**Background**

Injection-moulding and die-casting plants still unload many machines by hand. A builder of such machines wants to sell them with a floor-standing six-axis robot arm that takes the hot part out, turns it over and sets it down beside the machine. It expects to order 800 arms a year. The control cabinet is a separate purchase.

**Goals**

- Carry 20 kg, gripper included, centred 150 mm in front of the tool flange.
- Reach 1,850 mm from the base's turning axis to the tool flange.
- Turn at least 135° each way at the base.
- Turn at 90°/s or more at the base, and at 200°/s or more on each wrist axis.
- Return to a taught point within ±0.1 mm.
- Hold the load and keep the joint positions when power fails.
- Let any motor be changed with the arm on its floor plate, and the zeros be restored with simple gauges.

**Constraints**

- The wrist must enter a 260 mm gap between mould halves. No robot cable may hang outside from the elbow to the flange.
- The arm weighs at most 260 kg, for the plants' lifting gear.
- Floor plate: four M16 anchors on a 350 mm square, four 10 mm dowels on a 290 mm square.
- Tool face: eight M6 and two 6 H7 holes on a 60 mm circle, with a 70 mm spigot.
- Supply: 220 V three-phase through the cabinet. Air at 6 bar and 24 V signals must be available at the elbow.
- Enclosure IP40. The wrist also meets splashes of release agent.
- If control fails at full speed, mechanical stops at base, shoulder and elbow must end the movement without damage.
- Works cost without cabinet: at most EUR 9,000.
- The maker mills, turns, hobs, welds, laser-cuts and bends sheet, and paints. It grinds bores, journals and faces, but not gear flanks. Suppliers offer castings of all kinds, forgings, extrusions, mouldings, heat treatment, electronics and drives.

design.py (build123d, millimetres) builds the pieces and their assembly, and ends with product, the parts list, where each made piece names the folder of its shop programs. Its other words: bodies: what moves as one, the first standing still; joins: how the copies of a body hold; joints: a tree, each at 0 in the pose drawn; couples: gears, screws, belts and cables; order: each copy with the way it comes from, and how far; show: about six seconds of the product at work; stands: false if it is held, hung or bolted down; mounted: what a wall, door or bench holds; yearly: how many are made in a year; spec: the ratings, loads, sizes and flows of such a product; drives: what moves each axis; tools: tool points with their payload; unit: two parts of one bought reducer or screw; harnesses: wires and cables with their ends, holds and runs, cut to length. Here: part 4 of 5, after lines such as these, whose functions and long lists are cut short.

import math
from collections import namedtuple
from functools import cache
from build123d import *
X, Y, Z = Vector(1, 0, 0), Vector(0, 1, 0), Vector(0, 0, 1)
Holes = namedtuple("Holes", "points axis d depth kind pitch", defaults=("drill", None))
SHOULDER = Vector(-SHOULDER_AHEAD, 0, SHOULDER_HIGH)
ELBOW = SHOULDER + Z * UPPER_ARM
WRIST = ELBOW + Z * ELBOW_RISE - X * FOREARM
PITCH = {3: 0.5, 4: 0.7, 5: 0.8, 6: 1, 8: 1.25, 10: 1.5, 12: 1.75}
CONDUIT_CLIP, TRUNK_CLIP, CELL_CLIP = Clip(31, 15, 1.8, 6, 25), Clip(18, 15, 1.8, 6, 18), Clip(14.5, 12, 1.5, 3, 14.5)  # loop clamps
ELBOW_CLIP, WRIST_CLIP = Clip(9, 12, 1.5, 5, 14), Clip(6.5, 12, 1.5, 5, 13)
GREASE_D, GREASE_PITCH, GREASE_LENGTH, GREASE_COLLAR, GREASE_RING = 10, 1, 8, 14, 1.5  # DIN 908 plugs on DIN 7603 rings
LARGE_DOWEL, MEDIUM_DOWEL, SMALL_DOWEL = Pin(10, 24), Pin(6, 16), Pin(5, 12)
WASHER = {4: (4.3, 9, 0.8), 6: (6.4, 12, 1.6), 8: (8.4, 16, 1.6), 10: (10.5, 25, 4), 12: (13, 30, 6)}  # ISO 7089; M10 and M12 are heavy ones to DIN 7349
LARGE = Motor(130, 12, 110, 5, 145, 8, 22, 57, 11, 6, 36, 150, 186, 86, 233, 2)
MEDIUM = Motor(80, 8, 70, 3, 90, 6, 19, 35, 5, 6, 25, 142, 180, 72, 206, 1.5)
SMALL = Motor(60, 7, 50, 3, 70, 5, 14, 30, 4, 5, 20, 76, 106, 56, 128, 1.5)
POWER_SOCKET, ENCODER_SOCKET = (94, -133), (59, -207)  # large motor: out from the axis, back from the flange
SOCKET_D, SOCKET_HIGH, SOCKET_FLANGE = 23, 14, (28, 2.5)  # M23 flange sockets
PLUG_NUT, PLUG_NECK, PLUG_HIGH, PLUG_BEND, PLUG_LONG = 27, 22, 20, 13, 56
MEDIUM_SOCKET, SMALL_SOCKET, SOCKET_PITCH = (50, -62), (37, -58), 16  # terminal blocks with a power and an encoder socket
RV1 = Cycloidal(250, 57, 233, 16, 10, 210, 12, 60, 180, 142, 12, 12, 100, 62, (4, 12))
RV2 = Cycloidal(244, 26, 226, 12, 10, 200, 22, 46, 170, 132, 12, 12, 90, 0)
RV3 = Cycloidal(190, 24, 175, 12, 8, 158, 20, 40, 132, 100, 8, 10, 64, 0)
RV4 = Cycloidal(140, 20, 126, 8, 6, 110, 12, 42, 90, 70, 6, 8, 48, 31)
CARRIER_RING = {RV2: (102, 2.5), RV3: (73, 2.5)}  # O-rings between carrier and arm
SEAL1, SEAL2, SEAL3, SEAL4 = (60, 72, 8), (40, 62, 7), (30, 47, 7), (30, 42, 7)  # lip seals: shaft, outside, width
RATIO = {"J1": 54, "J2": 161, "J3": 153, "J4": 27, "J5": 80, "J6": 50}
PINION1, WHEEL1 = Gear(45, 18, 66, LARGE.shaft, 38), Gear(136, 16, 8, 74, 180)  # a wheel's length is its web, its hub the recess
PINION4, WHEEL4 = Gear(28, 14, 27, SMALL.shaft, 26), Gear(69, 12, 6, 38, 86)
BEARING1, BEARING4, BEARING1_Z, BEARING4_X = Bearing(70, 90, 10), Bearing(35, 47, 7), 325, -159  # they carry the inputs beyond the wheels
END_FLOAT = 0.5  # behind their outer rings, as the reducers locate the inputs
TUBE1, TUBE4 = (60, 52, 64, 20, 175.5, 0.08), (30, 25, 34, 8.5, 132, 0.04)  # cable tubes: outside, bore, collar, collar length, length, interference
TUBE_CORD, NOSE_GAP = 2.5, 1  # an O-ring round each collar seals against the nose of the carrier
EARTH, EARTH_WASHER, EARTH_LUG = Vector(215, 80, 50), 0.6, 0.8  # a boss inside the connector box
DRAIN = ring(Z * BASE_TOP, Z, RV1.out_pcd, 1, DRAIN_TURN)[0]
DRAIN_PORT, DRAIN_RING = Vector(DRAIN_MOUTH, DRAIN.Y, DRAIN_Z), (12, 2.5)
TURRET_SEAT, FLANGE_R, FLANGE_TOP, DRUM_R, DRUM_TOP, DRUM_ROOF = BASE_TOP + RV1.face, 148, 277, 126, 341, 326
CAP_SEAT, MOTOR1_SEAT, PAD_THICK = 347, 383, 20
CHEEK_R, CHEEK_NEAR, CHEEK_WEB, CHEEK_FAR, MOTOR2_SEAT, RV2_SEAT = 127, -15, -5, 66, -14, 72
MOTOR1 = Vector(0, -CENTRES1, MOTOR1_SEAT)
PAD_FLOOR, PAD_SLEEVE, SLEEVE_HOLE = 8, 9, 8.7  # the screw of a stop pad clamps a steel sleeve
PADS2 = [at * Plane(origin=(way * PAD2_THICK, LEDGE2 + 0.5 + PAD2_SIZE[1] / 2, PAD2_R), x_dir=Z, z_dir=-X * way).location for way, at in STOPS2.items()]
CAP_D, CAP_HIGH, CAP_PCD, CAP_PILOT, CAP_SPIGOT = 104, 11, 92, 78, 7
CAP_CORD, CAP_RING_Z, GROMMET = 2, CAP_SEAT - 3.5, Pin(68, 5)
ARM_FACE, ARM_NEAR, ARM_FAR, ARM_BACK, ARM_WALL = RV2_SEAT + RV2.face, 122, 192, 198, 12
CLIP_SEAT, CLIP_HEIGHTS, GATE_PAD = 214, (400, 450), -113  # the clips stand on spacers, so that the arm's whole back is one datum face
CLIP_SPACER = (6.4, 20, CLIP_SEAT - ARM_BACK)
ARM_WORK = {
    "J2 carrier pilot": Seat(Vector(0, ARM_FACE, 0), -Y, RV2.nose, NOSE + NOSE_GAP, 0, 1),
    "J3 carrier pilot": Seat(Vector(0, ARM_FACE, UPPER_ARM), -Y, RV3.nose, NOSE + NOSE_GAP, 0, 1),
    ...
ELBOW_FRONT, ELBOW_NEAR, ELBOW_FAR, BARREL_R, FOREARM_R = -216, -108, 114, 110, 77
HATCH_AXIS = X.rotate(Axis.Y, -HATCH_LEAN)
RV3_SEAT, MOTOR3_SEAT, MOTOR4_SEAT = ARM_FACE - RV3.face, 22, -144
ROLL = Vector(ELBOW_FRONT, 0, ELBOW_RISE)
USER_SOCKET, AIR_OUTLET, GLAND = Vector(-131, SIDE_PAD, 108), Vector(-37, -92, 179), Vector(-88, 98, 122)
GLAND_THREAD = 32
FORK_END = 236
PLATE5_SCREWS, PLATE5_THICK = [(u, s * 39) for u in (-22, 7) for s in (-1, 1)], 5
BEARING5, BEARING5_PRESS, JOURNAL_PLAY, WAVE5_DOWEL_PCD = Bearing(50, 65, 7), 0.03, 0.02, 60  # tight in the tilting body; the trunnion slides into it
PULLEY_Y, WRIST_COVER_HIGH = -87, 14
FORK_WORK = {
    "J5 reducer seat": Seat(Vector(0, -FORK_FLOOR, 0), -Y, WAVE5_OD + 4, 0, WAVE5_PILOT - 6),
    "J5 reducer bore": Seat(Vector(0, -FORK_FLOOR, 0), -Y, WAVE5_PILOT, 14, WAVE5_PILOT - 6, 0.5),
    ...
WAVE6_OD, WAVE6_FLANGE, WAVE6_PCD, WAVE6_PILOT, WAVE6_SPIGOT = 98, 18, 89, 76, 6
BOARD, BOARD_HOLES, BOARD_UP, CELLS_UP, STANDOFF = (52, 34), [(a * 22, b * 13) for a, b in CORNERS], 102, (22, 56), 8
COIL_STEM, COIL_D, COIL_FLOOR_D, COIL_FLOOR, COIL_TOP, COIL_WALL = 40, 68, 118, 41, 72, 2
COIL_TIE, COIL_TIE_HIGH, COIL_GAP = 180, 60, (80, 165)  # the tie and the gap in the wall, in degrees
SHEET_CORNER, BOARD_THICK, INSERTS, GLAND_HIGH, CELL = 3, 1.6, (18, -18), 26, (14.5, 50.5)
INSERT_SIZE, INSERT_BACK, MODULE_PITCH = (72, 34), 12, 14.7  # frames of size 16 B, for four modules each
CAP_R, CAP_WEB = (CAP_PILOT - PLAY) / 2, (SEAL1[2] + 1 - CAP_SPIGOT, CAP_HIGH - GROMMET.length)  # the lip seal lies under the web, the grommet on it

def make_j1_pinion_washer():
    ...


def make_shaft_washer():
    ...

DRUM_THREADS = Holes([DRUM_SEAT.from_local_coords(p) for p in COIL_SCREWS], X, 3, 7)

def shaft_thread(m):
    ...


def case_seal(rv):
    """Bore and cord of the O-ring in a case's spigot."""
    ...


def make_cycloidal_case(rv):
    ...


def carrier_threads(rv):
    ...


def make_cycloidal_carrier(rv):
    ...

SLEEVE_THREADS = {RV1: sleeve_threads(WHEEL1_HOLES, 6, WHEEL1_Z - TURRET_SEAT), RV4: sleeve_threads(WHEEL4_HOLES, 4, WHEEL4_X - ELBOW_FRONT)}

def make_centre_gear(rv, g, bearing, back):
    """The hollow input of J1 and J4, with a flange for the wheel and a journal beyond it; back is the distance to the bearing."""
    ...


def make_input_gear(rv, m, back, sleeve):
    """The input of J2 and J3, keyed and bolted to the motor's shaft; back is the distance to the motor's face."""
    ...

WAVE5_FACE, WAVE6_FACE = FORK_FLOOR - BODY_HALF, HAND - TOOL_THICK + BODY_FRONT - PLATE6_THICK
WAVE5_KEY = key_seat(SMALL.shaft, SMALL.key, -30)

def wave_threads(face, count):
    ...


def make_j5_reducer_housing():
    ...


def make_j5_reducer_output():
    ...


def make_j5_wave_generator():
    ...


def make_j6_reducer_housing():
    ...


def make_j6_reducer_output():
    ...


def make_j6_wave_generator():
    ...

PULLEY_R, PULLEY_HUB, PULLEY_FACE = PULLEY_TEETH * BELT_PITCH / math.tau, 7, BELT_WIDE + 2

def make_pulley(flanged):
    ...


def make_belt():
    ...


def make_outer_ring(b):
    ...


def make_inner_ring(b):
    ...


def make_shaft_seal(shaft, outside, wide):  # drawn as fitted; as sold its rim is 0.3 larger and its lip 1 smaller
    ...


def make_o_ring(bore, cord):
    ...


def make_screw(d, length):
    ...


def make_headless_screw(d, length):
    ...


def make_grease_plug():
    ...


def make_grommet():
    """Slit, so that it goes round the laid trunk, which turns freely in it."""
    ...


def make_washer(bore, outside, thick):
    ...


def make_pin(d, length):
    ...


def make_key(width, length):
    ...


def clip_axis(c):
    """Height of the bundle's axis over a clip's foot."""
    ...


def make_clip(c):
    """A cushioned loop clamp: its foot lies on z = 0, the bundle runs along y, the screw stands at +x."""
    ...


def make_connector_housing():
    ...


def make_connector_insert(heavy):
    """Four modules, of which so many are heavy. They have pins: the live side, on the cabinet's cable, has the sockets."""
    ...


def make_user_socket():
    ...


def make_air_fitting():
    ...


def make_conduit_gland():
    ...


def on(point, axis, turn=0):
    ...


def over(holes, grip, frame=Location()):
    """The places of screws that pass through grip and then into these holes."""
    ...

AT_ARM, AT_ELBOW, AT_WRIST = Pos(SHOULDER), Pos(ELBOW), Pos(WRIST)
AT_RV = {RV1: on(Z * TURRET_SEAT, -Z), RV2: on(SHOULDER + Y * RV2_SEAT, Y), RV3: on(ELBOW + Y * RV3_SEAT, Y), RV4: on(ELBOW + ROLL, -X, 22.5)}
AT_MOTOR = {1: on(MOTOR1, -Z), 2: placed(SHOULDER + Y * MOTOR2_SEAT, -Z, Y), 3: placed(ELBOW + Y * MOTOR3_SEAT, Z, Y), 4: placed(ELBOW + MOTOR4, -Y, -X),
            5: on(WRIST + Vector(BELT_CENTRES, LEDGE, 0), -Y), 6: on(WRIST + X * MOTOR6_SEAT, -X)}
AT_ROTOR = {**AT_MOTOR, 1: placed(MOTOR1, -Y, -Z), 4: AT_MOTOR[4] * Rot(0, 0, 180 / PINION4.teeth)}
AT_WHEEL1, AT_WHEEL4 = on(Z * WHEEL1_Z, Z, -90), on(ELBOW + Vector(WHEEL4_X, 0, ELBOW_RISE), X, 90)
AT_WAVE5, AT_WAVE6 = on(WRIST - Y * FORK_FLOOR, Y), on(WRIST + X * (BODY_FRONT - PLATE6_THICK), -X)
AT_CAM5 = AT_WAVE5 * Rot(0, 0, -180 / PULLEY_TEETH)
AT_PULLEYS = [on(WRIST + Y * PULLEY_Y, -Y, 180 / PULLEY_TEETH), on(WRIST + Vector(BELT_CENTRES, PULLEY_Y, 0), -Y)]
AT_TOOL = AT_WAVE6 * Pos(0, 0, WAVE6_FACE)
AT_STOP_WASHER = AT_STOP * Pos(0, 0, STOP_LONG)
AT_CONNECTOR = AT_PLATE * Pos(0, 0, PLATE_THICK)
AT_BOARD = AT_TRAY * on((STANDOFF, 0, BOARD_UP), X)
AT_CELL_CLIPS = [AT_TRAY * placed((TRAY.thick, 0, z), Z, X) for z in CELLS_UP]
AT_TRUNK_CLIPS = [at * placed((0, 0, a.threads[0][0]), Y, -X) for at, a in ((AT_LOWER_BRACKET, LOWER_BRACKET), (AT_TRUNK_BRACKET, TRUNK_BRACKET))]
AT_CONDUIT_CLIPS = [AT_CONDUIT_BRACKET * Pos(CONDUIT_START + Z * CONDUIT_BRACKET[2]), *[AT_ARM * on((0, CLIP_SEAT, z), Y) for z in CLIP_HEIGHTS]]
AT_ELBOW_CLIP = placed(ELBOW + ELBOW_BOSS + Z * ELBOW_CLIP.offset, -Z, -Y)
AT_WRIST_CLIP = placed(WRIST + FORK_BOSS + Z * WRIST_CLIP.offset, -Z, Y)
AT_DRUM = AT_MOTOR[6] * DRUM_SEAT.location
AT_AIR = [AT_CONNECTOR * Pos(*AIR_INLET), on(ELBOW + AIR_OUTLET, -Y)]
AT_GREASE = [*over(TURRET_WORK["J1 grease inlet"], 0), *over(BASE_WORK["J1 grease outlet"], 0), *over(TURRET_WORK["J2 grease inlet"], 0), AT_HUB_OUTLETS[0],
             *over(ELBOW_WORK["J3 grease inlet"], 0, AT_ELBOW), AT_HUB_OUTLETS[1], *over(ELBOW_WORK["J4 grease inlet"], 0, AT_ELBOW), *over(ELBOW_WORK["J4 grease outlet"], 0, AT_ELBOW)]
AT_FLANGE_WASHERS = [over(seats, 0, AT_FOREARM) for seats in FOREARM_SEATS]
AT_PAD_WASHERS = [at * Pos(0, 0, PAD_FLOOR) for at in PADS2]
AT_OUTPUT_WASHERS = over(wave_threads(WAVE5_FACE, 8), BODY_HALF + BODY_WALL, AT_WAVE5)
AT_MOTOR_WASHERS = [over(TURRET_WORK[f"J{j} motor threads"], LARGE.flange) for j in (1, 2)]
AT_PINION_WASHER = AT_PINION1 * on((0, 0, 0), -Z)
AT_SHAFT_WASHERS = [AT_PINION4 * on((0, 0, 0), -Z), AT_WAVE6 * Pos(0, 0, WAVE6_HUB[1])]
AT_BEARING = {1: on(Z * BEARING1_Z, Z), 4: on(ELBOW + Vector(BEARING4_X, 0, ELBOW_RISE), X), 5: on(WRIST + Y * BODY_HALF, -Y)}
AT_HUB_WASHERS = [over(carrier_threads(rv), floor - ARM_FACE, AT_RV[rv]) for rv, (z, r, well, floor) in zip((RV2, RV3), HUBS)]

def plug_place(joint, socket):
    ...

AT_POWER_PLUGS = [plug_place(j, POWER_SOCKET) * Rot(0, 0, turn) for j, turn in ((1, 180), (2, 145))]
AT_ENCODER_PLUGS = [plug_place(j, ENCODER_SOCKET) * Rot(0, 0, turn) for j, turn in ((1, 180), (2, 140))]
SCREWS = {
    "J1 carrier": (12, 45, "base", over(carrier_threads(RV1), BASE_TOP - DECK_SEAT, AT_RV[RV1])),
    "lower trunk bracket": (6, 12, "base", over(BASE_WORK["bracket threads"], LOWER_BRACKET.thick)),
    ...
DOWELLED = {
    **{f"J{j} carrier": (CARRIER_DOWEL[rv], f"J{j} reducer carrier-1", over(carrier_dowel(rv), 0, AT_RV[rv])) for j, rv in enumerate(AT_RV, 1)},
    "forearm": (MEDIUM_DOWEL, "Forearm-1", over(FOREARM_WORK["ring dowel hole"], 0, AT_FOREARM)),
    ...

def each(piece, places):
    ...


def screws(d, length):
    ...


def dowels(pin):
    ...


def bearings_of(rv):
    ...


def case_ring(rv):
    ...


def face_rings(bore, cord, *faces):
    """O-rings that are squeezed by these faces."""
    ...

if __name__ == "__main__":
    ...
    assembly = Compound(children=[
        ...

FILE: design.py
        *face_rings(*CARRIER_RING[RV3], AT_RV[RV3] * Pos(0, 0, RV3.face)),  # J3 carrier seal
        *face_rings(*DRAIN_RING, on(DRAIN, -Z)),  # Drain seal
        Pos(0, 0, CAP_RING_Z) * make_o_ring(CAP_PILOT - 0.5, CAP_CORD),  # Cap seal-1
        Pos(0, 0, CAP_SEAT + CAP_WEB[1]) * make_grommet(),  # Grommet-1
        AT_RV[RV1] * make_cycloidal_case(RV1),  # J1 reducer case-1
        AT_RV[RV1] * make_cycloidal_carrier(RV1),  # J1 reducer carrier-1
        AT_RV[RV1] * Rot(0, 0, 90) * make_centre_gear(RV1, WHEEL1, BEARING1, BEARING1_Z - TURRET_SEAT),  # J1 reducer input-1
        *bearings_of(RV1),  # J1 main bearing
        case_ring(RV1),  # J1 case seal-1
        AT_RV[RV2] * make_cycloidal_case(RV2),  # J2 reducer case-1
        AT_RV[RV2] * make_cycloidal_carrier(RV2),  # J2 reducer carrier-1
        AT_RV[RV2] * Rot(0, 0, 90) * make_input_gear(RV2, LARGE, RV2_SEAT - MOTOR2_SEAT, SEAL2[0]),  # J2 reducer input-1
        *bearings_of(RV2),  # J2 main bearing
        case_ring(RV2),  # J2 case seal-1
        AT_RV[RV3] * make_cycloidal_case(RV3),  # J3 reducer case-1
        AT_RV[RV3] * make_cycloidal_carrier(RV3),  # J3 reducer carrier-1
        AT_RV[RV3] * Rot(0, 0, -90) * make_input_gear(RV3, MEDIUM, RV3_SEAT - MOTOR3_SEAT, SEAL3[0]),  # J3 reducer input-1
        *bearings_of(RV3),  # J3 main bearing
        case_ring(RV3),  # J3 case seal-1
        AT_RV[RV4] * make_cycloidal_case(RV4),  # J4 reducer case-1
        AT_RV[RV4] * make_cycloidal_carrier(RV4),  # J4 reducer carrier-1
        on(ELBOW + ROLL, -X, 90) * make_centre_gear(RV4, WHEEL4, BEARING4, BEARING4_X - ELBOW_FRONT),  # J4 reducer input-1
        *bearings_of(RV4),  # J4 main bearing
        case_ring(RV4),  # J4 case seal-1
        AT_WAVE5 * make_j5_reducer_housing(),  # J5 reducer housing-1
        AT_WAVE5 * make_j5_reducer_output(),  # J5 reducer output-1
        AT_CAM5 * make_j5_wave_generator(),  # J5 wave generator-1
        AT_CAM5 * WAVE5_KEY * make_key(SMALL.key, 16),  # J5 reducer key-1
        AT_WAVE6 * make_j6_reducer_housing(),  # J6 reducer housing-1
        AT_WAVE6 * make_j6_reducer_output(),  # J6 reducer output-1
        AT_WAVE6 * make_j6_wave_generator(),  # J6 wave generator-1
        AT_PULLEYS[0] * make_pulley(False),  # Reducer pulley-1
        AT_PULLEYS[1] * make_pulley(True),  # Motor pulley-1
        *each(make_headless_screw(4, 5), [at * on((14, 0, PULLEY_HUB / 2), X) for at in AT_PULLEYS]),  # Pulley set screw
        on(WRIST + Y * (PULLEY_Y - PULLEY_HUB - 2), -Y) * make_belt(),  # Belt-1
        AT_BEARING[1] * make_outer_ring(BEARING1),  # J1 bearing outer ring-1
        AT_BEARING[1] * make_inner_ring(BEARING1),  # J1 bearing inner ring-1
        AT_BEARING[4] * make_outer_ring(BEARING4),  # J4 bearing outer ring-1
        AT_BEARING[4] * make_inner_ring(BEARING4),  # J4 bearing inner ring-1
        AT_BEARING[5] * make_outer_ring(BEARING5),  # J5 bearing outer ring-1
        AT_BEARING[5] * make_inner_ring(BEARING5),  # J5 bearing inner ring-1
        on(Z * (CAP_SEAT + CAP_WEB[0]), -Z) * make_shaft_seal(*SEAL1),  # J1 shaft seal-1
        on(SHOULDER + Y, Y) * make_shaft_seal(*SEAL2),  # J2 shaft seal-1
        on(ELBOW + Y * (MOTOR3_SEAT + 8), Y) * make_shaft_seal(*SEAL3),  # J3 shaft seal-1
        AT_BEARING[4] * on(Z * (BEARING4.width + END_FLOAT + SEAL4[2]), -Z) * make_shaft_seal(*SEAL4),  # J4 shaft seal-1
        *each(make_grease_plug(), [at * Pos(0, 0, GREASE_RING) for at in AT_GREASE]),  # Grease plug
        *each(make_washer(GREASE_D + 0.2, GREASE_COLLAR, GREASE_RING), AT_GREASE),  # Plug ring
        *dowels(LARGE_DOWEL),  # Dowel 10
        *dowels(MEDIUM_DOWEL),  # Dowel 6
        *dowels(SMALL_DOWEL),  # Dowel 5
        AT_STOP_WASHER * make_washer(10.5, 30, 2.5),  # Stop washer-1
        AT_PINION_WASHER * make_j1_pinion_washer(),  # J1 pinion washer-1
        *each(make_shaft_washer(), AT_SHAFT_WASHERS),  # Shaft washer
        *each(make_washer(*WASHER[12]), AT_HUB_WASHERS[0]),  # Washer M12
        *each(make_washer(*WASHER[10]), AT_HUB_WASHERS[1]),  # Washer M10
        *each(make_washer(*WASHER[8]), AT_MOTOR_WASHERS[0] + AT_MOTOR_WASHERS[1] + AT_FLANGE_WASHERS[1]),  # Washer M8
        *each(make_washer(*WASHER[6]), AT_PAD_WASHERS + AT_OUTPUT_WASHERS + AT_FLANGE_WASHERS[0]),  # Washer M6
        *each(make_washer(*WASHER[4]), over(FORK_WORK["motor plate threads"], PLATE5_THICK, AT_WRIST)),  # Washer M4
        *each(make_washer(6.4, PAD_SLEEVE, PAD_FLOOR), PADS2),  # Pad sleeve
        *each(make_washer(*CLIP_SPACER), over(ARM_WORK["clip threads"], 0, AT_ARM)),  # Clip spacer
        AT_CONNECTOR * make_connector_housing(),  # Connector housing-1
        AT_CONNECTOR * Pos(0, INSERTS[0]) * make_connector_insert(3),  # Power insert-1
        AT_CONNECTOR * Pos(0, INSERTS[1]) * make_connector_insert(0),  # Signal insert-1
        on(ELBOW + USER_SOCKET, -Y) * make_user_socket(),  # User socket-1
        *each(make_air_fitting(), AT_AIR),  # Air fitting
        on(ELBOW + GLAND, Y) * make_conduit_gland(),  # Conduit gland-1
        *each(make_clip(CONDUIT_CLIP), AT_CONDUIT_CLIPS),  # Conduit clip
        *each(make_clip(TRUNK_CLIP), AT_TRUNK_CLIPS),  # Trunk clip
        *each(make_clip(CELL_CLIP), AT_CELL_CLIPS),  # Cell clip
        AT_ELBOW_CLIP * make_clip(ELBOW_CLIP),  # Elbow clip-1
        AT_WRIST_CLIP * make_clip(WRIST_CLIP),  # Wrist clip-1
        *each(make_pin(*CELL), [at * on((0, -CELL[1] / 2, clip_axis(CELL_CLIP)), Y) for at in AT_CELL_CLIPS]),  # Backup cell
        *each(make_washer(3, 4.2, STANDOFF), [AT_BOARD * Pos(u, v, -STANDOFF) for u, v in BOARD_HOLES]),  # Standoff
        on(EARTH, X) * make_washer(5.3, 10, EARTH_WASHER),  # Earth washer-1
        on(EARTH + X * (EARTH_WASHER + EARTH_LUG), X) * make_screw(5, 8),  # Earth screw-1
        *screws(3, 5),  # Screw M3x5
        *screws(3, 8),  # Screw M3x8
        *screws(4, 8),  # Screw M4x8
        *screws(4, 10),  # Screw M4x10
        *screws(4, 12),  # Screw M4x12
        *screws(4, 16),  # Screw M4x16
        *screws(4, 20),  # Screw M4x20
        *screws(4, 25),  # Screw M4x25
        *screws(5, 10),  # Screw M5x10
        *screws(5, 12),  # Screw M5x12
        *screws(5, 16),  # Screw M5x16
        *screws(5, 20),  # Screw M5x20
        *screws(6, 8),  # Screw M6x8
        *screws(6, 12),  # Screw M6x12
        *screws(6, 16),  # Screw M6x16
        *screws(6, 20),  # Screw M6x20
        *screws(6, 25),  # Screw M6x25
        *screws(6, 35),  # Screw M6x35
        *screws(6, 60),  # Screw M6x60
        *screws(8, 25),  # Screw M8x25
        *screws(8, 30),  # Screw M8x30
        *screws(8, 35),  # Screw M8x35
        *screws(8, 40),  # Screw M8x40
        *screws(8, 45),  # Screw M8x45
        *screws(8, 50),  # Screw M8x50
        *screws(8, 80),  # Screw M8x80
        *screws(10, 40),  # Screw M10x40
        *screws(10, 45),  # Screw M10x45
        *screws(10, 75),  # Screw M10x75
        *screws(10, 100),  # Screw M10x100
        *screws(12, 45),  # Screw M12x45
        *screws(12, 50),  # Screw M12x50
    ])


# ---------------------------------------------------------------- wiring
# The cabinet holds the fuses, the six drive stages, the brake outputs and the stop circuit, which cuts the drives' supply and drops the brakes.
#   220 V three-phase, from each drive stage, by the power insert. Rated current, and the peak at which the drive limits it:
#     J1 11.5 and 22.6 A, J2 11.5 and 25.1 A, J3 5.2 and 10.9 A, J4 2.6 and 7.8 A, J5 2.6 and 4.35 A, J6 2.6 and 6.5 A
#   24 V, from each brake output, by the power insert and the motor's leads: J1 and J2 0.9 A, J3 0.5 A, J4 to J6 0.3 A
#   Earth, by the leading contact of the power insert's frame to its earth rail, and from there to each motor and the base
#   5 V 0.1 A, an RS-485 pair and the cable's screen, from each drive's encoder input, by the signal insert
#   3.6 V, from the two cells, by the battery board and the encoder cables; the controller reads its voltage through the signal insert
#   24 V 1 A, one input and one output, from the I/O board, by the signal insert to the user socket; air at 6 bar to the elbow
MOTORS = {1: ("Large", 1), 2: ("Large", 2), 3: ("Medium", 1), 4: ("Small", 1), 5: ("Small", 2), 6: ("Small", 3)}
# A motor's leads are loose fine-stranded cores in a sleeve, which bear far more twist than a jacketed cable: section and amps of the phases and of the brake
LEADS = {"Large": (2.5, 11.5, 0.25, 0.9), "Medium": (1, 5.2, 0.25, 0.5), "Small": (0.5, 2.6, 0.14, 0.3)}
MOTOR_PINS, ENCODER_PINS = (1, 2, 6, 3, 4, 5), range(1, 8)  # U, V, W, earth and brake as on an M23 5 + PE socket
EARTH_RAIL = 34  # its terminals follow the contacts of the power insert
WRIST_JOINTS = (5, 6)


def motor(joint, *parts):
    return [f"{MOTORS[joint][0]} motor {part}-{MOTORS[joint][1]}" for part in parts or ("stator", "brake", "encoder")]


def inner_plugs(joint, socket, **more):
    """The power and the encoder plug on a terminal block."""
    at = plug_place(joint, socket)
    return {f"{name}{joint}": {"on": motor(joint)[0], **kind, "at": (at * Pos(0, side * SOCKET_PITCH / 2)).position, "out": at.z_axis.direction, "row": at.x_axis.direction,
                               "keyed": "by the length of its branch", **more} for side, (name, kind) in zip((1, -1), INNER_PLUGS.items())}


def angled_plug(joint, part, piece, kind, places):
    at = places[joint - 1] * Pos(PLUG_LONG, 0, PLUG_HIGH + PLUG_BEND)
    return {"on": motor(joint, part)[0], "drawn": f"{piece}-{joint}", "by": kind, "at": at.position, "out": at.x_axis.direction, "keyed": "by the length of its branch"}


def elbow_plugs(out, other):
    """One side of the plug pairs at which the wrist's harness parts from the arm's."""
    return {f"x{name}": {**INNER_PLUGS[name[0]], "at": ELBOW + at, "out": out, "row": Z, "body": "elbow", "mates": f"{other}.x{name}", "keyed": "by coloured housings"} for name, at in PLUG_PAIRS.items()}


def clipped(copy, at, c):  # the fitter closes each clip round the laid bundle and tightens its screw then; the order has them on beforehand
    return {"by": copy, "at": (at * Pos(0, 0, clip_axis(c))).position, "along": at.y_axis.direction}


def braided(*via):
    return {"via": list(via), "cover": "braid"}


def sleeved(*via):
    return {"via": list(via), "cover": "sleeve"}


def branch(name, *via):
    """A motor's loose cores get a sleeve; an encoder's cable has its jacket."""
    return sleeved(*via) if name[0] == "m" else list(via)


def led(origin, *points):
    return [origin + Vector(p) for p in points]


def on_drum(turn, r, high):
    return (AT_DRUM * Rot(0, 0, turn) * Pos(r, 0, high)).position


def insert_pins(j):
    """J1 to J3 have a heavy module each, whose light contacts serve two brakes; the phases of J4 to J6 share the fourth module."""
    module = 7 * ((j - 1) % 3)
    phases, brake = (module, module + 3) if j <= 3 else (3 * j + 9, module + 5)
    return [phases + 1, phases + 2, phases + 3, EARTH_RAIL + j, brake + 1, brake + 2]


def power_leads(j, start, pins, end):
    phase, amps, brake, brake_amps = LEADS[MOTORS[j][0]]
    cores = [(f"U{j}", phase, "brown", amps), (f"V{j}", phase, "black", amps), (f"W{j}", phase, "grey", amps), ("PE", phase, "green-yellow", 0),
             (f"BRAKE{j}+", brake, "white", brake_amps), (f"BRAKE{j}-", brake, "blue", brake_amps)]
    return [[net, f"{start}.{a}", f"{end}.{b}", f"{size} mm2 PTFE flex 600 V {colour}", load] for (net, size, colour, load), a, b in zip(cores, pins, MOTOR_PINS)]


def encoder_cores(j):
    return [(f"5V_{j}", "red", 0.1), (f"0V_{j}", "black", 0.1), (f"DATA{j}+", "green", 0.02), (f"DATA{j}-", "violet", 0.02), (f"SCREEN{j}", "grey", 0), ("BAT+", "orange", 0.001), ("BAT-", "white", 0.001)]


def encoder_cable(j, start, pins, end):
    return {"kind": "3x2x0.14 screened twisted PUR torsion robot cable with drain wire", "d": 4, "from": start, "to": end,
            "cores": [[net, str(a), str(b), colour, load] for (net, colour, load), a, b in zip(encoder_cores(j), pins, ENCODER_PINS)]}


def fan_pins(j):
    return [len(ENCODER_PINS) * (j - 1) + k for k in ENCODER_PINS]


def encoder_tails(j):
    """Behind the signal insert the jackets end, and the battery pairs go to the board."""
    ends = [*(f"signal.{5 * j - 4 + k}" for k in range(5)), *(f"backup.{2 * j - 1 + k}" for k in range(2))]
    return [[net, f"fan.{pin}", end, f"0.14 mm2 {colour}", load] for (net, colour, load), pin, end in zip(encoder_cores(j), fan_pins(j), ends)]


INNER_PLUGS = {"m": {"by": "Mini-Fit 2x3", "amps": 11}, "e": {"by": "Micro-Fit 2x4"}}  # the power plugs have high-current contacts
PLUG_PAIRS = {"m5": Vector(-12, -68, 112), "e5": Vector(-12, -52, 112), "m6": Vector(-12, -68, 92), "e6": Vector(-12, -52, 92)}
USER_CORES = [("+24V", "brown", 1), ("USER_IN", "white", 0.01), ("USER_0V", "blue", 1), ("USER_OUT", "black", 0.5)]
USER_PLUG = {"by": "Micro-Fit 2x2", "at": ELBOW + Vector(-72, -72, 72), "row": X, "body": "elbow"}
TWIST_LENGTH, BREAKOUT = round(AT_TRUNK_CLIPS[1].position.Z - AT_TRUNK_CLIPS[0].position.Z) + 1, 25
ARM_HARNESS = {
    "name": "Arm", "after": "Conduit clip-3",
    "ends": {
        **{name.lower(): {"on": "Connector housing-1", "drawn": f"{name} insert-1", "by": f"heavy-duty {pins}", "at": (AT_CONNECTOR * Pos(0, v, -INSERT_BACK)).position, "out": -X, "row": Y, "amps": amps,
                          "fitted_in_place": True, "keyed": "coding pins"} for (name, pins, amps), v in zip((("Power", 40, 40), ("Signal", 48, 10)), INSERTS)},  # the wired modules pass the J1 tube and snap into their frames
        "fan": {"by": "strip", "at": Vector(185, -4, 71), "along": X},
        "backup": {"board": "Battery board-1", "ref": "J3"},
        "earth": {"on": "Earth screw-1", "by": "ring M5", "at": EARTH + X * EARTH_WASHER, "out": Z, "row": X},
        "air in": {"on": "Air fitting-1", "by": "fitting", "at": (AT_AIR[0] * Pos(0, 0, -24)).position, "out": -X},
        "air out": {"on": "Air fitting-2", "by": "fitting", "at": (AT_AIR[1] * Pos(0, 0, -24)).position, "out": Y},
        "user": {**USER_PLUG, "out": -Z, "mates": "User.plug"},
        **{f"m{j}": angled_plug(j, "stator", "Power plug", "M23 6", AT_POWER_PLUGS) for j in (1, 2)},
        **{f"e{j}": angled_plug(j, "encoder", "Encoder plug", "M23 7", AT_ENCODER_PLUGS) for j in (1, 2)},
        **inner_plugs(3, MEDIUM_SOCKET), **inner_plugs(4, SMALL_SOCKET), **elbow_plugs(-X, "Wrist"),
    },

    "holds": {
        "box": {"at": Vector(125, -25, 85), "along": Vector(1, 0.3, 0)},
        **{f"trunk {k + 1}": clipped(f"Trunk clip-{k + 1}", at, TRUNK_CLIP) for k, at in enumerate(AT_TRUNK_CLIPS)},
        "turret": {"at": Z * (AT_TRUNK_CLIPS[1].position.Z + BREAKOUT), "along": Z},
        **{f"conduit {k + 1}": clipped(f"Conduit clip-{k + 1}", at, CONDUIT_CLIP) for k, at in enumerate(AT_CONDUIT_CLIPS)},
        "gland": {"by": "Conduit gland-1", "at": ELBOW + GLAND + Y * 14, "along": Y},
        "elbow": {"at": ELBOW + GLAND - Y * 48, "along": Y},
    },
    "runs": [
        braided("power", 122, "box"), {"via": ["signal", 52, "fan"], "cover": "twisted"}, ["fan", 66, "box"], ["air in", 170, "box"], braided("backup", 150, "box"), ["earth", 220, "box"],
        braided("box", 290, Vector(70, -75, 70), Vector(15, -95, 42), Vector(-8, -50, 28), "trunk 1"),  # this bow lets the plate come out far enough to change the cells
        braided("trunk 1", TWIST_LENGTH, "trunk 2"),  # straight along the axis and clear of the tube: all of it takes the twist of J1
        braided("trunk 2", BREAKOUT, "turret"),
        sleeved("turret", 250, Vector(35, 10, 580), Vector(105, 0, 545), "m1"), ["turret", 175, Vector(35, 0, 585), "e1"],
        sleeved("turret", 420, Vector(-22, -30, 575), Vector(-55, -48, 520), Vector(-66, -45, 450), Vector(-84, -72, 395), "m2"),
        ["turret", 420, Vector(-30, -25, 585), Vector(-78, -60, 530), Vector(-84, -85, 460), Vector(-88, -125, 412), "e2"],
        braided("turret", 390, Vector(10, 40, 590), Vector(25, 88, 510), Vector(28, 105, 405), "conduit 1"),
        {"via": ["conduit 1", 735, *led(SHOULDER, (170, 345, -55), (90, 400, 110), (20, 270, 280)), "conduit 2", CLIP_HEIGHTS[1] - CLIP_HEIGHTS[0], "conduit 3", 545, "gland"], "cover": "conduit 23"},
        braided("gland", 62, "elbow"),
        sleeved("elbow", 175, *led(ELBOW, (-70, -15, 118), (-25, -30, 100)), "m3"), ["elbow", 190, *led(ELBOW, (-75, -20, 112), (-30, -42, 82)), "e3"],
        sleeved("elbow", 195, *led(ELBOW, (-94, -45, 124), (-94, -72, 148)), "m4"), ["elbow", 190, *led(ELBOW, (-80, -45, 124), (-78, -70, 148)), "e4"],
        ["elbow", 215, *led(ELBOW, (-85, 5, 90), (-78, -20, 40), (-73, -55, 28)), "user"], ["elbow", 170, ELBOW + Vector(-45, -15, 125), "air out"],
        *[branch(name, "elbow", 160, ELBOW + Vector(-80, at.Y + 28, at.Z + 10), f"x{name}") for name, at in PLUG_PAIRS.items()],
    ],
    "wires": [*[wire for j in MOTORS for wire in power_leads(j, "power", insert_pins(j), "x" * (j in WRIST_JOINTS) + f"m{j}")],
              *[wire for j in MOTORS for wire in encoder_tails(j)], ["PE", f"power.{EARTH_RAIL}", "earth.1", "2.5 mm2 green-yellow"],
              ["BAT_SENSE", "backup.13", "signal.31", "0.14 mm2 pink", 0.001], ["BAT-", "backup.14", "signal.32", "0.14 mm2 white", 0.001]],
    "cables": [*[encoder_cable(j, "fan", fan_pins(j), "x" * (j in WRIST_JOINTS) + f"e{j}") for j in MOTORS],
               {"kind": "4x0.14 screened PUR torsion robot cable", "d": 4, "from": "signal", "to": "user", "cores": [[net, str(37 + k), str(k + 1), colour, amps] for k, (net, colour, amps) in enumerate(USER_CORES)]},
               {"kind": "PU hose 4x2.5", "d": 4, "from": "air in", "to": "air out"}],
}
# It is plugged and tied in the wrist on the bench; its four small plugs then pass the forearm and the J4 tube one after another
WRIST_HARNESS = {
    "name": "Wrist", "after": "@wrist",
    "ends": {**elbow_plugs(X, "Arm"), **inner_plugs(5, SMALL_SOCKET, after="Wrist clip-1"), **inner_plugs(6, SMALL_SOCKET, after="Wrist clip-1")},
    "holds": {
        "elbow": clipped("Elbow clip-1", AT_ELBOW_CLIP, ELBOW_CLIP),
        "anchor": {"tie": "Cable anchor-1", "at": WRIST + Vector(FORK_END + 38, 0, -3), "along": X, "after": "Wrist clip-1"},
        "fork": clipped("Wrist clip-1", AT_WRIST_CLIP, WRIST_CLIP),
        "hand": {"tie": "Cable drum-1", "at": on_drum(COIL_TIE, (COIL_D + WRIST_CLIP.d) / 2 + 0.5, COIL_TIE_HIGH), "along": (AT_DRUM * Rot(0, 0, COIL_TIE)).y_axis.direction, "after": "Wrist clip-1"},
    },
    "runs": [
        *[branch(name, f"x{name}", 180, ELBOW + Vector(45, at.Y / 2, at.Z), "elbow") for name, at in PLUG_PAIRS.items()],
        braided("elbow", 522, "anchor"),  # straight along the axis: all of it takes the twist of J4
        sleeved("anchor", 160, *led(WRIST, (252, 0, 2), (250, 18, 14), (275, 12, 18), (278, -12, 17), (255, -22, 6)), "m5"),  # both are long enough to draw the J5 motor out
        ["anchor", 258, *led(WRIST, (240, -20, -2), (215, 3, 5), (242, 28, 5), (276, 2, 7), (250, -27, 5), (225, -15, 4)), "e5"],  # one flat turn, as wide as the neck
        braided("anchor", 218, *led(WRIST, (225, 14, 4), (198, 38, 16), (170, 82, 32)), "fork"),
        braided("fork", 540, *[on_drum(-60 * k, 46, 48 + 1.5 * k) for k in range(9)], "hand"),  # a turn and a half round the drum, which opens and closes like a clock spring
        sleeved("hand", 105, on_drum(115, 27, 58), on_drum(80, 12, 38), "m6"), ["hand", 96, on_drum(125, 28, 57), on_drum(95, 13, 36), "e6"],
    ],
    "wires": [wire for j in WRIST_JOINTS for wire in power_leads(j, f"xm{j}", MOTOR_PINS, f"m{j}")],
    "cables": [encoder_cable(j, f"xe{j}", ENCODER_PINS, f"e{j}") for j in WRIST_JOINTS],
}
# The user socket's pigtail is soldered on the bench; its plug passes the socket's hole, and meets the arm's harness behind the side cover
USER_HARNESS = {
    "name": "User", "after": "User socket-1",
    "ends": {"cups": {"on": "User socket-1", "by": "solder", "at": ELBOW + USER_SOCKET + Y * 14, "out": Y, "row": Z, "pitch": 3}, "plug": {**USER_PLUG, "out": Z, "mates": "Arm.user", "after": "Conduit clip-3"}},
    "runs": [sleeved("cups", 110, *led(ELBOW, (-125, -50, 116), (-90, -58, 112)), "plug")],
    "wires": [[net, f"cups.{k}", f"plug.{k}", f"0.25 mm2 {colour}", amps] for k, (net, colour, amps) in enumerate(USER_CORES, 1)],
}


def cell_leads(k, net, length):
    end = AT_CELL_CLIPS[k - 1] * Pos(0, (-1) ** k * CELL[1] / 2, clip_axis(CELL_CLIP))
    return {"name": f"Cell {k}", "after": "@battery tray", "runs": [["cell", length, "board"]],
            "ends": {"cell": {"on": f"Backup cell-{k}", "by": "lead", "at": end.position, "out": Z * (-1) ** k, "row": X, "pitch": 2},
                     "board": {"board": "Battery board-1", "ref": f"J{k}", "keyed": "either cell fits either socket"}},
            "wires": [[net, "cell.1", "board.1", "AWG26 red", 0.001], ["BAT-", "cell.2", "board.2", "AWG26 black", 0.001]]}


# ---------------------------------------------------------------- the product
def numbered(sets):
    """The copies of each set, from (name, piece, count)."""
    counts, found = {}, {}
    for name, piece, count in sets:
        first = counts.get(piece, 0)
        counts[piece] = first + count
        found[name] = [f"{piece}-{first + k + 1}" for k in range(count)]
    return found


SCREW_COPIES = numbered((name, f"Screw M{d}x{length}", len(places)) for name, (d, length, body, places) in SCREWS.items())
DOWEL_COPIES = numbered((name, f"Dowel {pin.d}", len(places)) for name, (pin, host, places) in DOWELLED.items())
WASHERS = numbered((name, f"Washer M{SCREWS[name][0]}", len(SCREWS[name][3])) for name in ("J1 motor", "J2 motor", "J2 pads", "J2 carrier", "J3 carrier", "J5 motor plate", "J5 output", "fork", "forearm"))


def fixings(*names):
    """The copies of these sets of screws."""
    return [copy for name in names for copy in SCREW_COPIES[name]]


def copies(name, *numbers):
    return [f"{name}-{k}" for k in numbers]


def ones(*names):
    return [f"{name}-1" for name in names]


def case(joint):
    return [f"J{joint} reducer case-1", *copies(f"J{joint} main bearing", 1, 2)]


def reducer(joint):
    """Only a hollow unit comes with its input in place."""
    return [*case(joint), f"J{joint} reducer carrier-1", *[f"J{joint} reducer input-1"] * (joint in (1, 4))]


def wave(joint):
    return ones(f"J{joint} reducer housing", f"J{joint} reducer output", f"J{joint} wave generator")


def bearing(joint):
    return ones(f"J{joint} bearing outer ring", f"J{joint} bearing inner ring")


def grease_plugs(*numbers):
    return copies("Grease plug", *numbers) + copies("Plug ring", *numbers)


def female(t):
    return [{"male": False, "d": t.d, "pitch": PITCH[t.d], "from": p, "to": p - t.axis * t.depth} for p in t.points]


def male(d, pitch, length):
    return [{"male": True, "d": d, "pitch": pitch, "from": [0, 0, 0], "to": [0, 0, -length]}]


def socket_thread(at, is_male):
    """M23 x 1, between a motor's socket and the coupling nut of its plug."""
    return [{"male": is_male, "d": SOCKET_D, "pitch": 1, "from": (at * Pos(0, 0, SOCKET_FLANGE[1])).position, "to": (at * Pos(0, 0, SOCKET_HIGH)).position}]


def bought(name, material, finish, grams, **more):
    return {"bought": name, "material": material, "finish": finish, "grams": grams, **more}


def motor_pieces(size, m, rating, holding, stator, rotor, brake, encoder):
    name = f"AC servo motor, {m.frame} flange, 220 V, {rating}, with oil-sealed shaft, 24 V brake of {holding} N m and 17-bit absolute encoder"
    power, signal = (socket_thread(on((out, 0, z), X), True) if m is LARGE else [] for out, z in (POWER_SOCKET, ENCODER_SOCKET))
    return {f"{size} motor stator": bought(name, "steel", BLACK, stator, threads=female(DRUM_THREADS) if m is SMALL else power),
            f"{size} motor rotor": bought(name, "steel", "bright steel", rotor, threads=female(shaft_thread(m))),
            f"{size} motor brake": bought(name, "steel", BLACK, brake),
            f"{size} motor encoder": bought(name, "aluminium", BLACK, encoder, threads=signal),
            f"{size} motor key": bought(f"parallel key DIN6885 A {m.key} x {m.key} x {m.key_length}", "steel C45", "bright steel", round(m.key ** 2 * m.key_length * 0.0075)),
            f"{size} motor seal": {"bought": f"ORING {m.pilot}x{m.cord}", "material": "rubber NBR"}}


def reducer_pieces(joint, rv, rating, case_grams, carrier, gear, bearing):
    name = f"cycloidal reducer, {'hollow' if rv.bore else 'solid'}, {rv.od} case, {RATIO[joint]} to 1, {rating} N m"
    return {f"{joint} reducer case": bought(name, "alloy steel", "bright steel", case_grams),
            f"{joint} reducer carrier": bought(name, "alloy steel", "blackened steel", carrier, threads=female(carrier_threads(rv))),
            f"{joint} reducer input": bought(name, "alloy steel", "ground steel", gear, threads=female(SLEEVE_THREADS[rv]) if rv.bore else []),
            f"{joint} main bearing": bought(name, "bearing steel", "ground steel", bearing),
            f"{joint} case seal": {"bought": "ORING {}x{}".format(*case_seal(rv)), "material": "rubber NBR"}}


RED, BLACK, COVER = "#e01820 paint", "#202022 paint", "#141416 plastic"
MADE = {
    "Base": ("cast iron", BLACK), "Turret": ("ductile iron", RED),
    **dict.fromkeys(("Upper arm", "Elbow housing", "Forearm", "Wrist fork", "Tilting body"), ("aluminium A356", RED)),  # heat treated to T6 at the foundry
    **dict.fromkeys(("J4 ring", "Tool flange", "Trunnion", "Buffer block"), ("steel C45", "blackened steel")),
    **dict.fromkeys(("J1 cable tube", "J4 cable tube"), ("steel C45", "bright steel")),
    **dict.fromkeys(("J1 pinion", "J1 wheel", "J4 pinion", "J4 wheel"), ("case-hardening steel 16MnCr5", "bright steel")),  # carburised, and ground in the bore and on both ends; for want of a gear grinder the flanks are finish-hobbed
    **dict.fromkeys(("J1 pinion washer", "Shaft washer"), ("alloy steel 42CrMo4", "blackened steel")),  # hardened to 38 HRC
    **dict.fromkeys(("Elbow side cover", "Elbow rear cover", "Wrist cover"), ("ABS", COVER)),
    **dict.fromkeys(("Battery tray", "Bottom cover", "Trunk bracket", "Lower trunk bracket", "Conduit bracket", "Cable anchor", "J5 motor plate"), ("mild steel S235", "zinc steel")),
    **dict.fromkeys(("Shoulder hub cover", "Elbow hub cover"), ("mild steel S235", RED)),
    "Connector plate": ("mild steel S235", BLACK), "Cable drum": ("PA6", "white plastic"),
    "J6 plate": ("aluminium 6061-T6", BLACK), "Seal cap": ("aluminium 6061-T6", "aluminium"),
    "Stop pin": ("alloy steel 42CrMo4", "zinc steel"),  # tempered bar
    **dict.fromkeys(("Stop sleeve", "Stop pad"), ("rubber NBR", "#b86a1e rubber")),
    "Wrist gasket": ("foam", "black rubber"),  # closed-cell nitrile foam
    "Buffer": ("rubber NBR", "#3a2416 rubber"), "Battery board": ("FR4", "green"),
}
WAVE5_NAME, WAVE6_NAME = "strain wave reducer, flat unit 25 with input shaft, 80 to 1, 63 N m", "strain wave reducer, flat unit 25, high torque, 50 to 1, 51 N m"
CONNECTOR_NAME = "heavy-duty bulkhead connector 32 B, 250 V: a frame with earth rail, three modules of 3 x 40 A + 4 x 10 A and one of 12 x 10 A; a frame with four of 12 x 10 A"
PIECES = {
    **{name: {"folder": name.lower().replace(" ", "_"), "material": material, "finish": finish} for name, (material, finish) in MADE.items()},
    **motor_pieces("Large", LARGE, "3 kW, 9.55 N m, 3000 rpm (4500 at most)", 20, 7000, 2700, 1900, 400),
    **motor_pieces("Medium", MEDIUM, "1.2 kW, 4 N m, 3000 rpm (5000 at most)", 5, 2750, 1020, 700, 150),
    **motor_pieces("Small", SMALL, "400 W, 1.27 N m, 3000 rpm (5000 at most)", 1.5, 900, 350, 370, 80),
    **reducer_pieces("J1", RV1, 980, 8800, 8200, 1080, 600), **reducer_pieces("J2", RV2, 1078, 6500, 9300, 450, 520),
    **reducer_pieces("J3", RV3, 412, 3700, 4900, 230, 240), **reducer_pieces("J4", RV4, 98, 1900, 1900, 340, 80),
    "J5 reducer housing": bought(WAVE5_NAME, "alloy steel", "bright steel", 900),
    "J5 reducer output": bought(WAVE5_NAME, "alloy steel", "bright steel", 470, threads=female(wave_threads(WAVE5_FACE, 8))),
    "J5 wave generator": bought(WAVE5_NAME, "alloy steel", "bright steel", 230),
    "J5 reducer key": bought("parallel key DIN6885 A 5 x 5 x 16", "steel C45", "bright steel", 3),
    "J6 reducer housing": bought(WAVE6_NAME, "alloy steel", "bright steel", 560),
    "J6 reducer output": bought(WAVE6_NAME, "alloy steel", "bright steel", 470, threads=female(wave_threads(WAVE6_FACE, 6))),
    "J6 wave generator": bought(WAVE6_NAME, "alloy steel", "bright steel", 270),
    **{name: bought(f"timing pulley HTD 5M, 20 teeth, 9 mm belt, bore 14, keyway, {kind}", "aluminium 6061", "aluminium", grams, threads=female(Holes([Vector(14, 0, PULLEY_HUB / 2)], X, 4, 4.7)))
       for name, kind, grams in (("Motor pulley", "two flanges", 28), ("Reducer pulley", "no flanges", 23))},
    "Pulley set screw": {"bought": "ISO4026 M4x5"},
    "Belt": bought("timing belt round-tooth 5 mm, 8 wide, endless, 425 long, 85 teeth", "rubber", "black rubber", 12, flexible=True),
    **{f"J{j} bearing {side} ring": bought(f"thin section ball bearing {b.bore} x {b.od} x {b.width}, radial, {kind}", "bearing steel", "ground steel", grams)
       for j, b, kind, rings in ((1, BEARING1, "open, 12.4 kN", (74, 64)), (4, BEARING4, "open, 4.7 kN", (16, 13)), (5, BEARING5, "sealed, 6.1 kN", (28, 24))) for side, grams in zip(("outer", "inner"), rings)},
    **{f"J{j} shaft seal": bought("rotary shaft seal {} x {} x {}, type A, nbr".format(*size), "rubber", "black rubber", grams) for j, size, grams in ((1, SEAL1, 20), (2, SEAL2, 26), (3, SEAL3, 16), (4, SEAL4, 10))},
    "Grease plug": bought("screw plug DIN908 M10x1, steel, hexagon socket 5", "mild steel S235", "zinc steel", 7, threads=male(GREASE_D, GREASE_PITCH, GREASE_LENGTH)),
    "Plug ring": bought("sealing washer DIN7603 A 10 x 14 x 1.5, aluminium", "aluminium", "aluminium", 0.3),
    **{name: {"bought": f"ORING {bore}x{cord}", "material": "rubber NBR"}
       for name, bore, cord in (("J1 tube seal", TUBE1[2], TUBE_CORD), ("J4 tube seal", TUBE4[2], TUBE_CORD), ("J6 reducer seal", WAVE6_PILOT, SMALL.cord), ("Cap seal", CAP_PILOT - 0.5, CAP_CORD),
                                ("J2 carrier seal", *CARRIER_RING[RV2]), ("J3 carrier seal", *CARRIER_RING[RV3]), ("Drain seal", *DRAIN_RING))},
    "Grommet": bought(f"slit cable grommet for a {GROMMET.d} bore and a {TRUNK_CLIP.d} mm bundle", "rubber NBR", "black rubber", 19),
    "Earth screw": {"bought": "ISO4762 M5x8", "finish": "zinc steel"}, "Earth washer": bought("serrated lock washer DIN6798 A 5.3", "spring steel", "zinc steel", 0.3),
    **{f"Dowel {pin.d}": {"bought": f"ISO2338 {pin.d}x{pin.length}"} for pin, host, places in DOWELLED.values()},
    "Standoff": {"bought": "STANDOFF M3x8"}, **{f"Washer M{d}": {"bought": f"ISO7089 M{d}"} for d in (4, 6, 8)},
    **{f"Washer M{d}": bought("heavy washer DIN7349 {} x {} x {}, hardened, 300 HV".format(*WASHER[d]), "steel", "zinc steel", grams) for d, grams in ((10, 13), (12, 27))},
    "Pad sleeve": bought(f"steel spacer sleeve 6.4 x {PAD_SLEEVE} x {PAD_FLOOR}", "steel", "zinc steel", 2),
    "Clip spacer": bought("aluminium spacer {} x {} x {}".format(*CLIP_SPACER), "aluminium", "aluminium", 12),
    "Stop washer": bought("large washer ISO7093 M10", "steel", "zinc steel", 12),
    "Connector housing": bought(CONNECTOR_NAME, "aluminium", BLACK, 260), **dict.fromkeys(("Power insert", "Signal insert"), bought(CONNECTOR_NAME, "PC", "grey plastic", 120)),
    "Power plug": bought("angled servo plug M23, 5 + PE, 630 V 28 A, with cable gland", "zinc", BLACK, 120, threads=socket_thread(Location(), False)),
    "Encoder plug": bought("angled signal plug M23, 7 poles, 60 V 4 A, screened, with cable gland", "zinc", BLACK, 110, threads=socket_thread(Location(), False)),
    "User socket": bought("circular flange socket, shell 14, 4 poles, 24 V 5 A", "aluminium", "#2f6040 paint", 22),
    "Air fitting": bought("reducing push-in bulkhead union, M16x1.5 body, for 4 mm tube, 10 bar", "brass", "chrome", 45, threads=male(16, 1.5, 24)),
    "Conduit gland": bought(f"swivel conduit gland M{GLAND_THREAD}x1.5 for {CONDUIT_CLIP.d} mm corrugated conduit, with strain relief", "PA6", "black plastic", 28, threads=male(GLAND_THREAD, 1.5, 12)),
    **{name: bought(f"cushioned loop clamp with long legs, {c.d} x {c.width}, for an M{c.screw} screw", "zinc steel", "zinc steel", grams)
       for name, c, grams in (("Conduit clip", CONDUIT_CLIP, 20), ("Trunk clip", TRUNK_CLIP, 19), ("Elbow clip", ELBOW_CLIP, 8), ("Wrist clip", WRIST_CLIP, 6))},
    "Cell clip": bought(f"nylon loop clamp with long legs, {CELL_CLIP.d} x {CELL_CLIP.width}, for an M{CELL_CLIP.screw} screw", "PA6", "white plastic", 2),
    "Backup cell": bought("lithium cell ER14505, 3.6 V 2.4 Ah, not rechargeable, with leads", "steel", "#1870c0 plastic", 19),
    **{f"Screw M{d}x{length}": {"bought": f"ISO4762 M{d}x{length}", "finish": "zinc steel"} for d, length, body, places in SCREWS.values()},
}

BODIES = {
    "base": [*ones("Base", "J1 reducer carrier", "J1 cable tube", "Trunk clip", "Connector plate", "Connector housing", "Battery tray", "Battery board", "Air fitting"),
             *ones("Bottom cover", "Lower trunk bracket", "Drain seal"), *grease_plugs(2),
             *ones("J1 tube seal", "Earth screw", "Earth washer", "Power insert", "Signal insert"), *copies("Cell clip", 1, 2), *copies("Backup cell", 1, 2), *copies("Standoff", 1, 2, 3, 4)],
    "turret": [*ones("Turret", "Seal cap", "Cap seal", "Grommet", "J1 shaft seal", "J2 shaft seal", "Stop pin", "Stop sleeve", "Stop washer", "J1 case seal", "J2 case seal", "Conduit bracket", "Conduit clip"),
               *case(1), *case(2), *motor(1), *motor(2), *copies("Large motor seal", 1, 2), *copies("Stop pad", 1, 2), *copies("Pad sleeve", 1, 2), *grease_plugs(1, 3),
               *ones("J1 bearing outer ring", "Trunk bracket"), "Trunk clip-2", *copies("Power plug", 1, 2), *copies("Encoder plug", 1, 2)],
    "upper arm": [*ones("Upper arm", "J2 reducer carrier", "J3 reducer carrier", "J2 carrier seal", "J3 carrier seal", "Shoulder hub cover", "Elbow hub cover", "Buffer", "Buffer block"),
                  *copies("Conduit clip", 2, 3), *copies("Clip spacer", 1, 2), *grease_plugs(4, 6)],
    "elbow": [*ones("Elbow housing", "Elbow side cover", "Elbow rear cover", "User socket", "Conduit gland", "J3 case seal", "J4 case seal", "Medium motor seal", "Small motor seal"),
              *ones("J3 shaft seal", "J4 shaft seal", "J4 bearing outer ring", "Elbow clip"),
              *case(3), *case(4), *motor(3), *motor(4), *grease_plugs(5, 7, 8), "Air fitting-2"],
    "forearm": [*ones("Forearm", "J4 ring", "J4 reducer carrier", "J4 cable tube", "Wrist fork", "Cable anchor", "J5 reducer housing", "J5 motor plate", "Belt", "Trunnion", "J5 bearing inner ring", "Wrist clip"),
                *motor(5), "J4 tube seal-1", *copies("Wrist cover", 1, 2), *copies("Wrist gasket", 1, 2)],
    "hand": [*ones("Tilting body", "J5 reducer output", "J5 bearing outer ring", "J6 plate", "J6 reducer housing", "J6 reducer seal", "Cable drum"), *motor(6), "Small motor seal-2"],
    "flange": ones("Tool flange", "J6 reducer output"),
    "J1 wheel": ones("J1 wheel", "J1 reducer input", "J1 bearing inner ring"),
    "J1 rotor": [*motor(1, "rotor", "key"), *ones("J1 pinion", "J1 pinion washer")],
    "J2 rotor": [*motor(2, "rotor", "key"), "J2 reducer input-1"],
    "J3 rotor": [*motor(3, "rotor", "key"), "J3 reducer input-1"],
    "J4 wheel": ones("J4 wheel", "J4 reducer input", "J4 bearing inner ring"),
    "J4 rotor": [*motor(4, "rotor", "key"), *ones("J4 pinion", "Shaft washer")],
    "J5 input": ones("J5 wave generator", "J5 reducer key", "Reducer pulley", "Pulley set screw"),
    "J5 rotor": [*motor(5, "rotor", "key"), "Motor pulley-1", "Pulley set screw-2"],
    "J6 rotor": [*motor(6, "rotor", "key"), "J6 wave generator-1", "Shaft washer-2"],
}


def fastened(body):
    """A body with its screws, washers and dowels."""
    sets = [name for name in SCREWS if SCREWS[name][2] == body]
    return [*BODIES[body], *fixings(*sets), *(copy for name in sets for copy in WASHERS.get(name, [])),
            *(copy for name, (pin, host, places) in DOWELLED.items() if host in BODIES[body] for copy in DOWEL_COPIES[name])]


HINGES = [
    ("J1", "base", "turret", Z * TURRET_SEAT, Z), ("J2", "turret", "upper arm", SHOULDER + Y * ARM_FACE, Y), ("J3", "upper arm", "elbow", ELBOW + Y * ARM_FACE, Y),
    ("J4", "elbow", "forearm", ELBOW + ROLL, -X), ("J5", "forearm", "hand", WRIST, Y), ("J6", "hand", "flange", AT_TOOL.position, -X),
    ("J1 wheel", "turret", "J1 wheel", AT_WHEEL1.position, Z), ("J1 rotor", "turret", "J1 rotor", MOTOR1, Z),
    ("J2 rotor", "turret", "J2 rotor", AT_MOTOR[2].position, Y), ("J3 rotor", "elbow", "J3 rotor", AT_MOTOR[3].position, Y),
    ("J4 wheel", "elbow", "J4 wheel", AT_WHEEL4.position, -X), ("J4 rotor", "elbow", "J4 rotor", AT_MOTOR[4].position, -X),
    ("J5 input", "forearm", "J5 input", AT_WAVE5.position, Y), ("J5 rotor", "forearm", "J5 rotor", AT_MOTOR[5].position, Y), ("J6 rotor", "hand", "J6 rotor", AT_MOTOR[6].position, -X),
]


def put(what, way=None, travel=60):
    step = {"put": [what] if isinstance(what, str) else what}
    return step if way is None else {**step, "from": way, "travel": travel}


def screw_in(name, way, travel=None):
    return put(fixings(name), way, travel or SCREWS[name][1] + 10)


def lower_in(what, drop):
    """In from behind, under the turret's cheek, and then down."""
    return {"put": what, "path": [Z * drop, X * 260]}


def group(name, *steps):
    return {"group": name, "steps": list(steps)}


def stretch_on(copy):
    return {"put": [copy], "in_place": "opened"}  # O-rings and belt are endless: they are stretched or slipped over their seats


def keyed_motor(joint):
    return [put(motor(joint, "stator", "rotor", "brake", "encoder")), put(motor(joint, "key"), AT_ROTOR[joint].x_axis.direction, 80)]


def dowel_in(name, way):
    return put(DOWEL_COPIES[name], way, 40)


def plugged(way, *numbers, travel=60):
    return [put(copies(piece, *numbers), way, travel) for piece in ("Plug ring", "Grease plug")]


def stop_pad(k):
    return [put(copy, PADS2[k].z_axis.direction, 70) for copy in (f"Stop pad-{k + 1}", f"Pad sleeve-{k + 1}", WASHERS["J2 pads"][k], fixings("J2 pads")[k])]


ORDER = [
    put("Base-1"), put("J1 cable tube-1", Z, 80), put("J1 tube seal-1", Z, 180), put("Drain seal-1", Z), *plugged(X, 2),
    group("turret", put("Turret-1"),
          group("J1 reducer", put(reducer(1)), stretch_on("J1 case seal-1"), dowel_in("J1 carrier", -Z), put("J1 wheel-1", Z), screw_in("J1 wheel", Z, 40), put(bearing(1), Z)),
          put("@J1 reducer", -Z, 100), screw_in("J1 case", -Z),
          put("Stop pin-1", -Z), put("Stop sleeve-1", -Z), put("Stop washer-1", -Z), screw_in("stop pin", -Z), stretch_on("Cap seal-1")),
    put("@turret", Z, 200), screw_in("J1 carrier", -Z, 240),
    group("lower trunk clamp", put("Lower trunk bracket-1"), put("Trunk clip-1", -Y), screw_in("lower trunk clip", -Y, 50)),
    put("@lower trunk clamp", -Z, 130), screw_in("lower trunk bracket", -Z, 140), put("Earth washer-1", X), put("Earth screw-1", X),
    group("seal cap", put("Seal cap-1"), put("J1 shaft seal-1", -Z), put("Grommet-1", Z)),
    group("upper trunk clamp", put("Trunk bracket-1"), put("Trunk clip-2", -X), screw_in("upper trunk clip", -X, 50)),
    *[lower_in([copy], 30) for copy in ("@seal cap", "@upper trunk clamp")], screw_in("seal cap", Z, 320), screw_in("upper trunk bracket", Z, 320),
    put("Conduit bracket-1", Y, 160), screw_in("conduit bracket", Z), put("Conduit clip-1", Z), screw_in("turret clip", Z, 50),
    group("J2 reducer", put(reducer(2)), stretch_on("J2 case seal-1"), dowel_in("J2 carrier", Y)), put("@J2 reducer", Y, 260), screw_in("J2 case", Y, 80), put("J2 shaft seal-1", -Y, 220),
    *plugged(-Y, 1, 3), *stop_pad(0), *stop_pad(1),
    group("J2 motor", *keyed_motor(2), put("Large motor seal-2", Y, 70), put("J2 reducer input-1", Y), screw_in("J2 input", Y)),
    put("@J2 motor", -Y, 340), put(WASHERS["J2 motor"], -Y, 260), screw_in("J2 motor", -Y, 280),
    group("J1 motor", *keyed_motor(1), put("Large motor seal-1", -Z, 70), put("J1 pinion-1", -Z), put("J1 pinion washer-1", -Z), screw_in("J1 pinion", -Z)),
    put("@J1 motor", Z, 360), put(WASHERS["J1 motor"], Z, 280), screw_in("J1 motor", Z, 290),
    put("J2 carrier seal-1", Y), put("Upper arm-1", Y, 200), put(WASHERS["J2 carrier"], Y, 100), screw_in("J2 carrier", Y, 160),
    group("buffer", put("Buffer block-1"), put("Buffer-1", -Y)), put("@buffer", -Y), screw_in("J3 buffer", -Y), put("J3 carrier seal-1", -Y),
    group("elbow", put("Elbow housing-1"),
          group("J3 reducer", put(reducer(3)), stretch_on("J3 case seal-1"), dowel_in("J3 carrier", Y)), put("@J3 reducer", Y, 110), screw_in("J3 case", Y, 70), put("J3 shaft seal-1", -Y, 160),
          *plugged(X, 5), *plugged(-X, 7), *plugged(Y, 8), put("Elbow clip-1", -Y, 140), screw_in("elbow clip", -Y, 140),
          group("J3 motor", *keyed_motor(3), put("Medium motor seal-1", Y), put("J3 reducer input-1", Y), screw_in("J3 input", Y)), put("@J3 motor", -Y, 240), screw_in("J3 motor", -Y, 240),
          put("J4 shaft seal-1", -X, 90),
          group("J4 reducer", put(reducer(4)), stretch_on("J4 case seal-1"), dowel_in("J4 carrier", -X), put("J4 wheel-1", X), screw_in("J4 wheel", X, 30), put(bearing(4), X)),
          put("@J4 reducer", -X, 80), screw_in("J4 case", -X, 70),
          group("J4 motor", *keyed_motor(4), put("Small motor seal-1", -X), put("J4 pinion-1", -X), put("Shaft washer-1", -X), screw_in("J4 pinion", -X)),
          put("@J4 motor", X, 310), screw_in("J4 motor", X, 280),
          group("J4 ring", put("J4 ring-1"), put("J4 cable tube-1", -X, 160), put("J4 tube seal-1", X, 140)), put("@J4 ring", -X, 160), screw_in("J4 carrier", -X, 50),
          group("user socket", put("User socket-1")), put("@user socket", -Y), put("Air fitting-2", -Y), screw_in("user socket", -Y), put("Conduit gland-1", Y)),
    put("@elbow", -Y, 380), put(WASHERS["J3 carrier"], Y, 100), screw_in("J3 carrier", Y, 160), put(ones("Shoulder hub cover", "Elbow hub cover"), Y), screw_in("hub covers", Y), *plugged(Y, 4, 6),
    put(ones("Power plug", "Encoder plug"), X), put(["Power plug-2", "Encoder plug-2"], -Z, 30), put(copies("Clip spacer", 1, 2), Y), put(copies("Conduit clip", 2, 3), Y), screw_in("arm clips", Y, 50),
    group("forearm", put("Forearm-1"), dowel_in("forearm", X), dowel_in("fork", -X)), put("@forearm", -X), put(WASHERS["forearm"], -X), screw_in("forearm", -X, 60),
    group("wrist", put("Wrist fork-1"), put("Cable anchor-1", X), screw_in("anchor", X, 70), put("Tilting body-1", -X, 180),
          group("J5 reducer", put(wave(5)), dowel_in("J5 output", Y), put("J5 reducer key-1", AT_CAM5.x_axis.direction), put("Reducer pulley-1", -Y), put("Pulley set screw-1", AT_CAM5.x_axis.direction)),
          put("@J5 reducer", -Y, 70), screw_in("J5 reducer", -Y, 60), put(WASHERS["J5 output"], Y, 170), screw_in("J5 output", Y, 170), put(bearing(5), Y, 70),
          group("J6 drive", put("J6 plate-1"), dowel_in("J6 plate", X), group("J6 motor", *keyed_motor(6), put("Small motor seal-2", -X)), put("@J6 motor", X), screw_in("J6 motor", X, 150),
                put("J6 wave generator-1", -X), put("Shaft washer-2", -X), screw_in("J6 input", -X), put("J6 reducer seal-1", -X), put(wave(6)[:2], -X), screw_in("J6 reducer", -X, 40)),
          put("@J6 drive", -X, 170), screw_in("J6 plate", -X, 50), dowel_in("tool flange", -X), put("Tool flange-1", -X), screw_in("tool flange", -X),
          put("Trunnion-1", Y, 70), screw_in("trunnion", Y, 60), put("Cable drum-1", Y, 80), screw_in("drum", Y, 90),
          group("J5 motor", *keyed_motor(5), put("J5 motor plate-1", -Y), screw_in("J5 motor", Y, 150), put("Motor pulley-1", -Y), put("Pulley set screw-2", X)),
          put("@J5 motor", -Y, 170), stretch_on("Belt-1"), put(WASHERS["J5 motor plate"], -Y), screw_in("J5 motor plate", -Y, 50),
          put("Wrist clip-1", Y), screw_in("wrist clip", Y, 40)),
    put("@wrist", -X, 70), *[{"put": [copy], "path": [X * 30, (p - X * FORK_END) * 2]} for row in (WASHERS["fork"], fixings("fork")) for copy, p in zip(row, FORK_WORK["forearm threads"].points)],
    group("connector plate", put("Connector plate-1"), put(ones("Connector housing", "Power insert", "Signal insert"), X), screw_in("connector", X, 40), put("Air fitting-1", X),
          group("battery tray", put("Battery tray-1"), put(copies("Standoff", 1, 2, 3, 4), -Y), put("Battery board-1", Y), screw_in("board", Y),
                put(copies("Cell clip", 1, 2), Y), put(copies("Backup cell", 1, 2), Z, 80), screw_in("cell clips", Y, 30)),
          put("@battery tray", -X), screw_in("tray", -X, 140)),
    put("@connector plate", X, 140), screw_in("connector plate", X, 50), put("Bottom cover-1", -Z), screw_in("bottom cover", -Z),
    put("Elbow side cover-1", -Y, 100), screw_in("side cover", -Y, 110), put("Elbow rear cover-1", HATCH_AXIS), screw_in("rear cover", HATCH_AXIS, 80),
    put("Wrist gasket-1", -Y), put("Wrist cover-1", -Y), screw_in("near cover", -Y, 40), put("Wrist gasket-2", Y), put("Wrist cover-2", Y), screw_in("far cover", Y, 40),
]

# Rated torque at the joint (motor x ratio x 0.8, or the reducer's if that is lower), the drive's current limit, degrees a second
# The limits keep each reducer under its peak: 2450, 2690, 1030, 245, 137 and 127 N m
DRIVES = {1: (980, 22.6, 110.2), 2: (1078, 25.1, 140.5), 3: (412, 10.9, 133.9), 4: (66, 7.8, 272.7), 5: (63, 4.35, 240), 6: (51, 6.5, 375)}
NM_PER_AMP, EFFICIENCY = {"Large": 9.55 / 11.5, "Medium": 4 / 5.2, "Small": 1.27 / 2.6}, 0.8
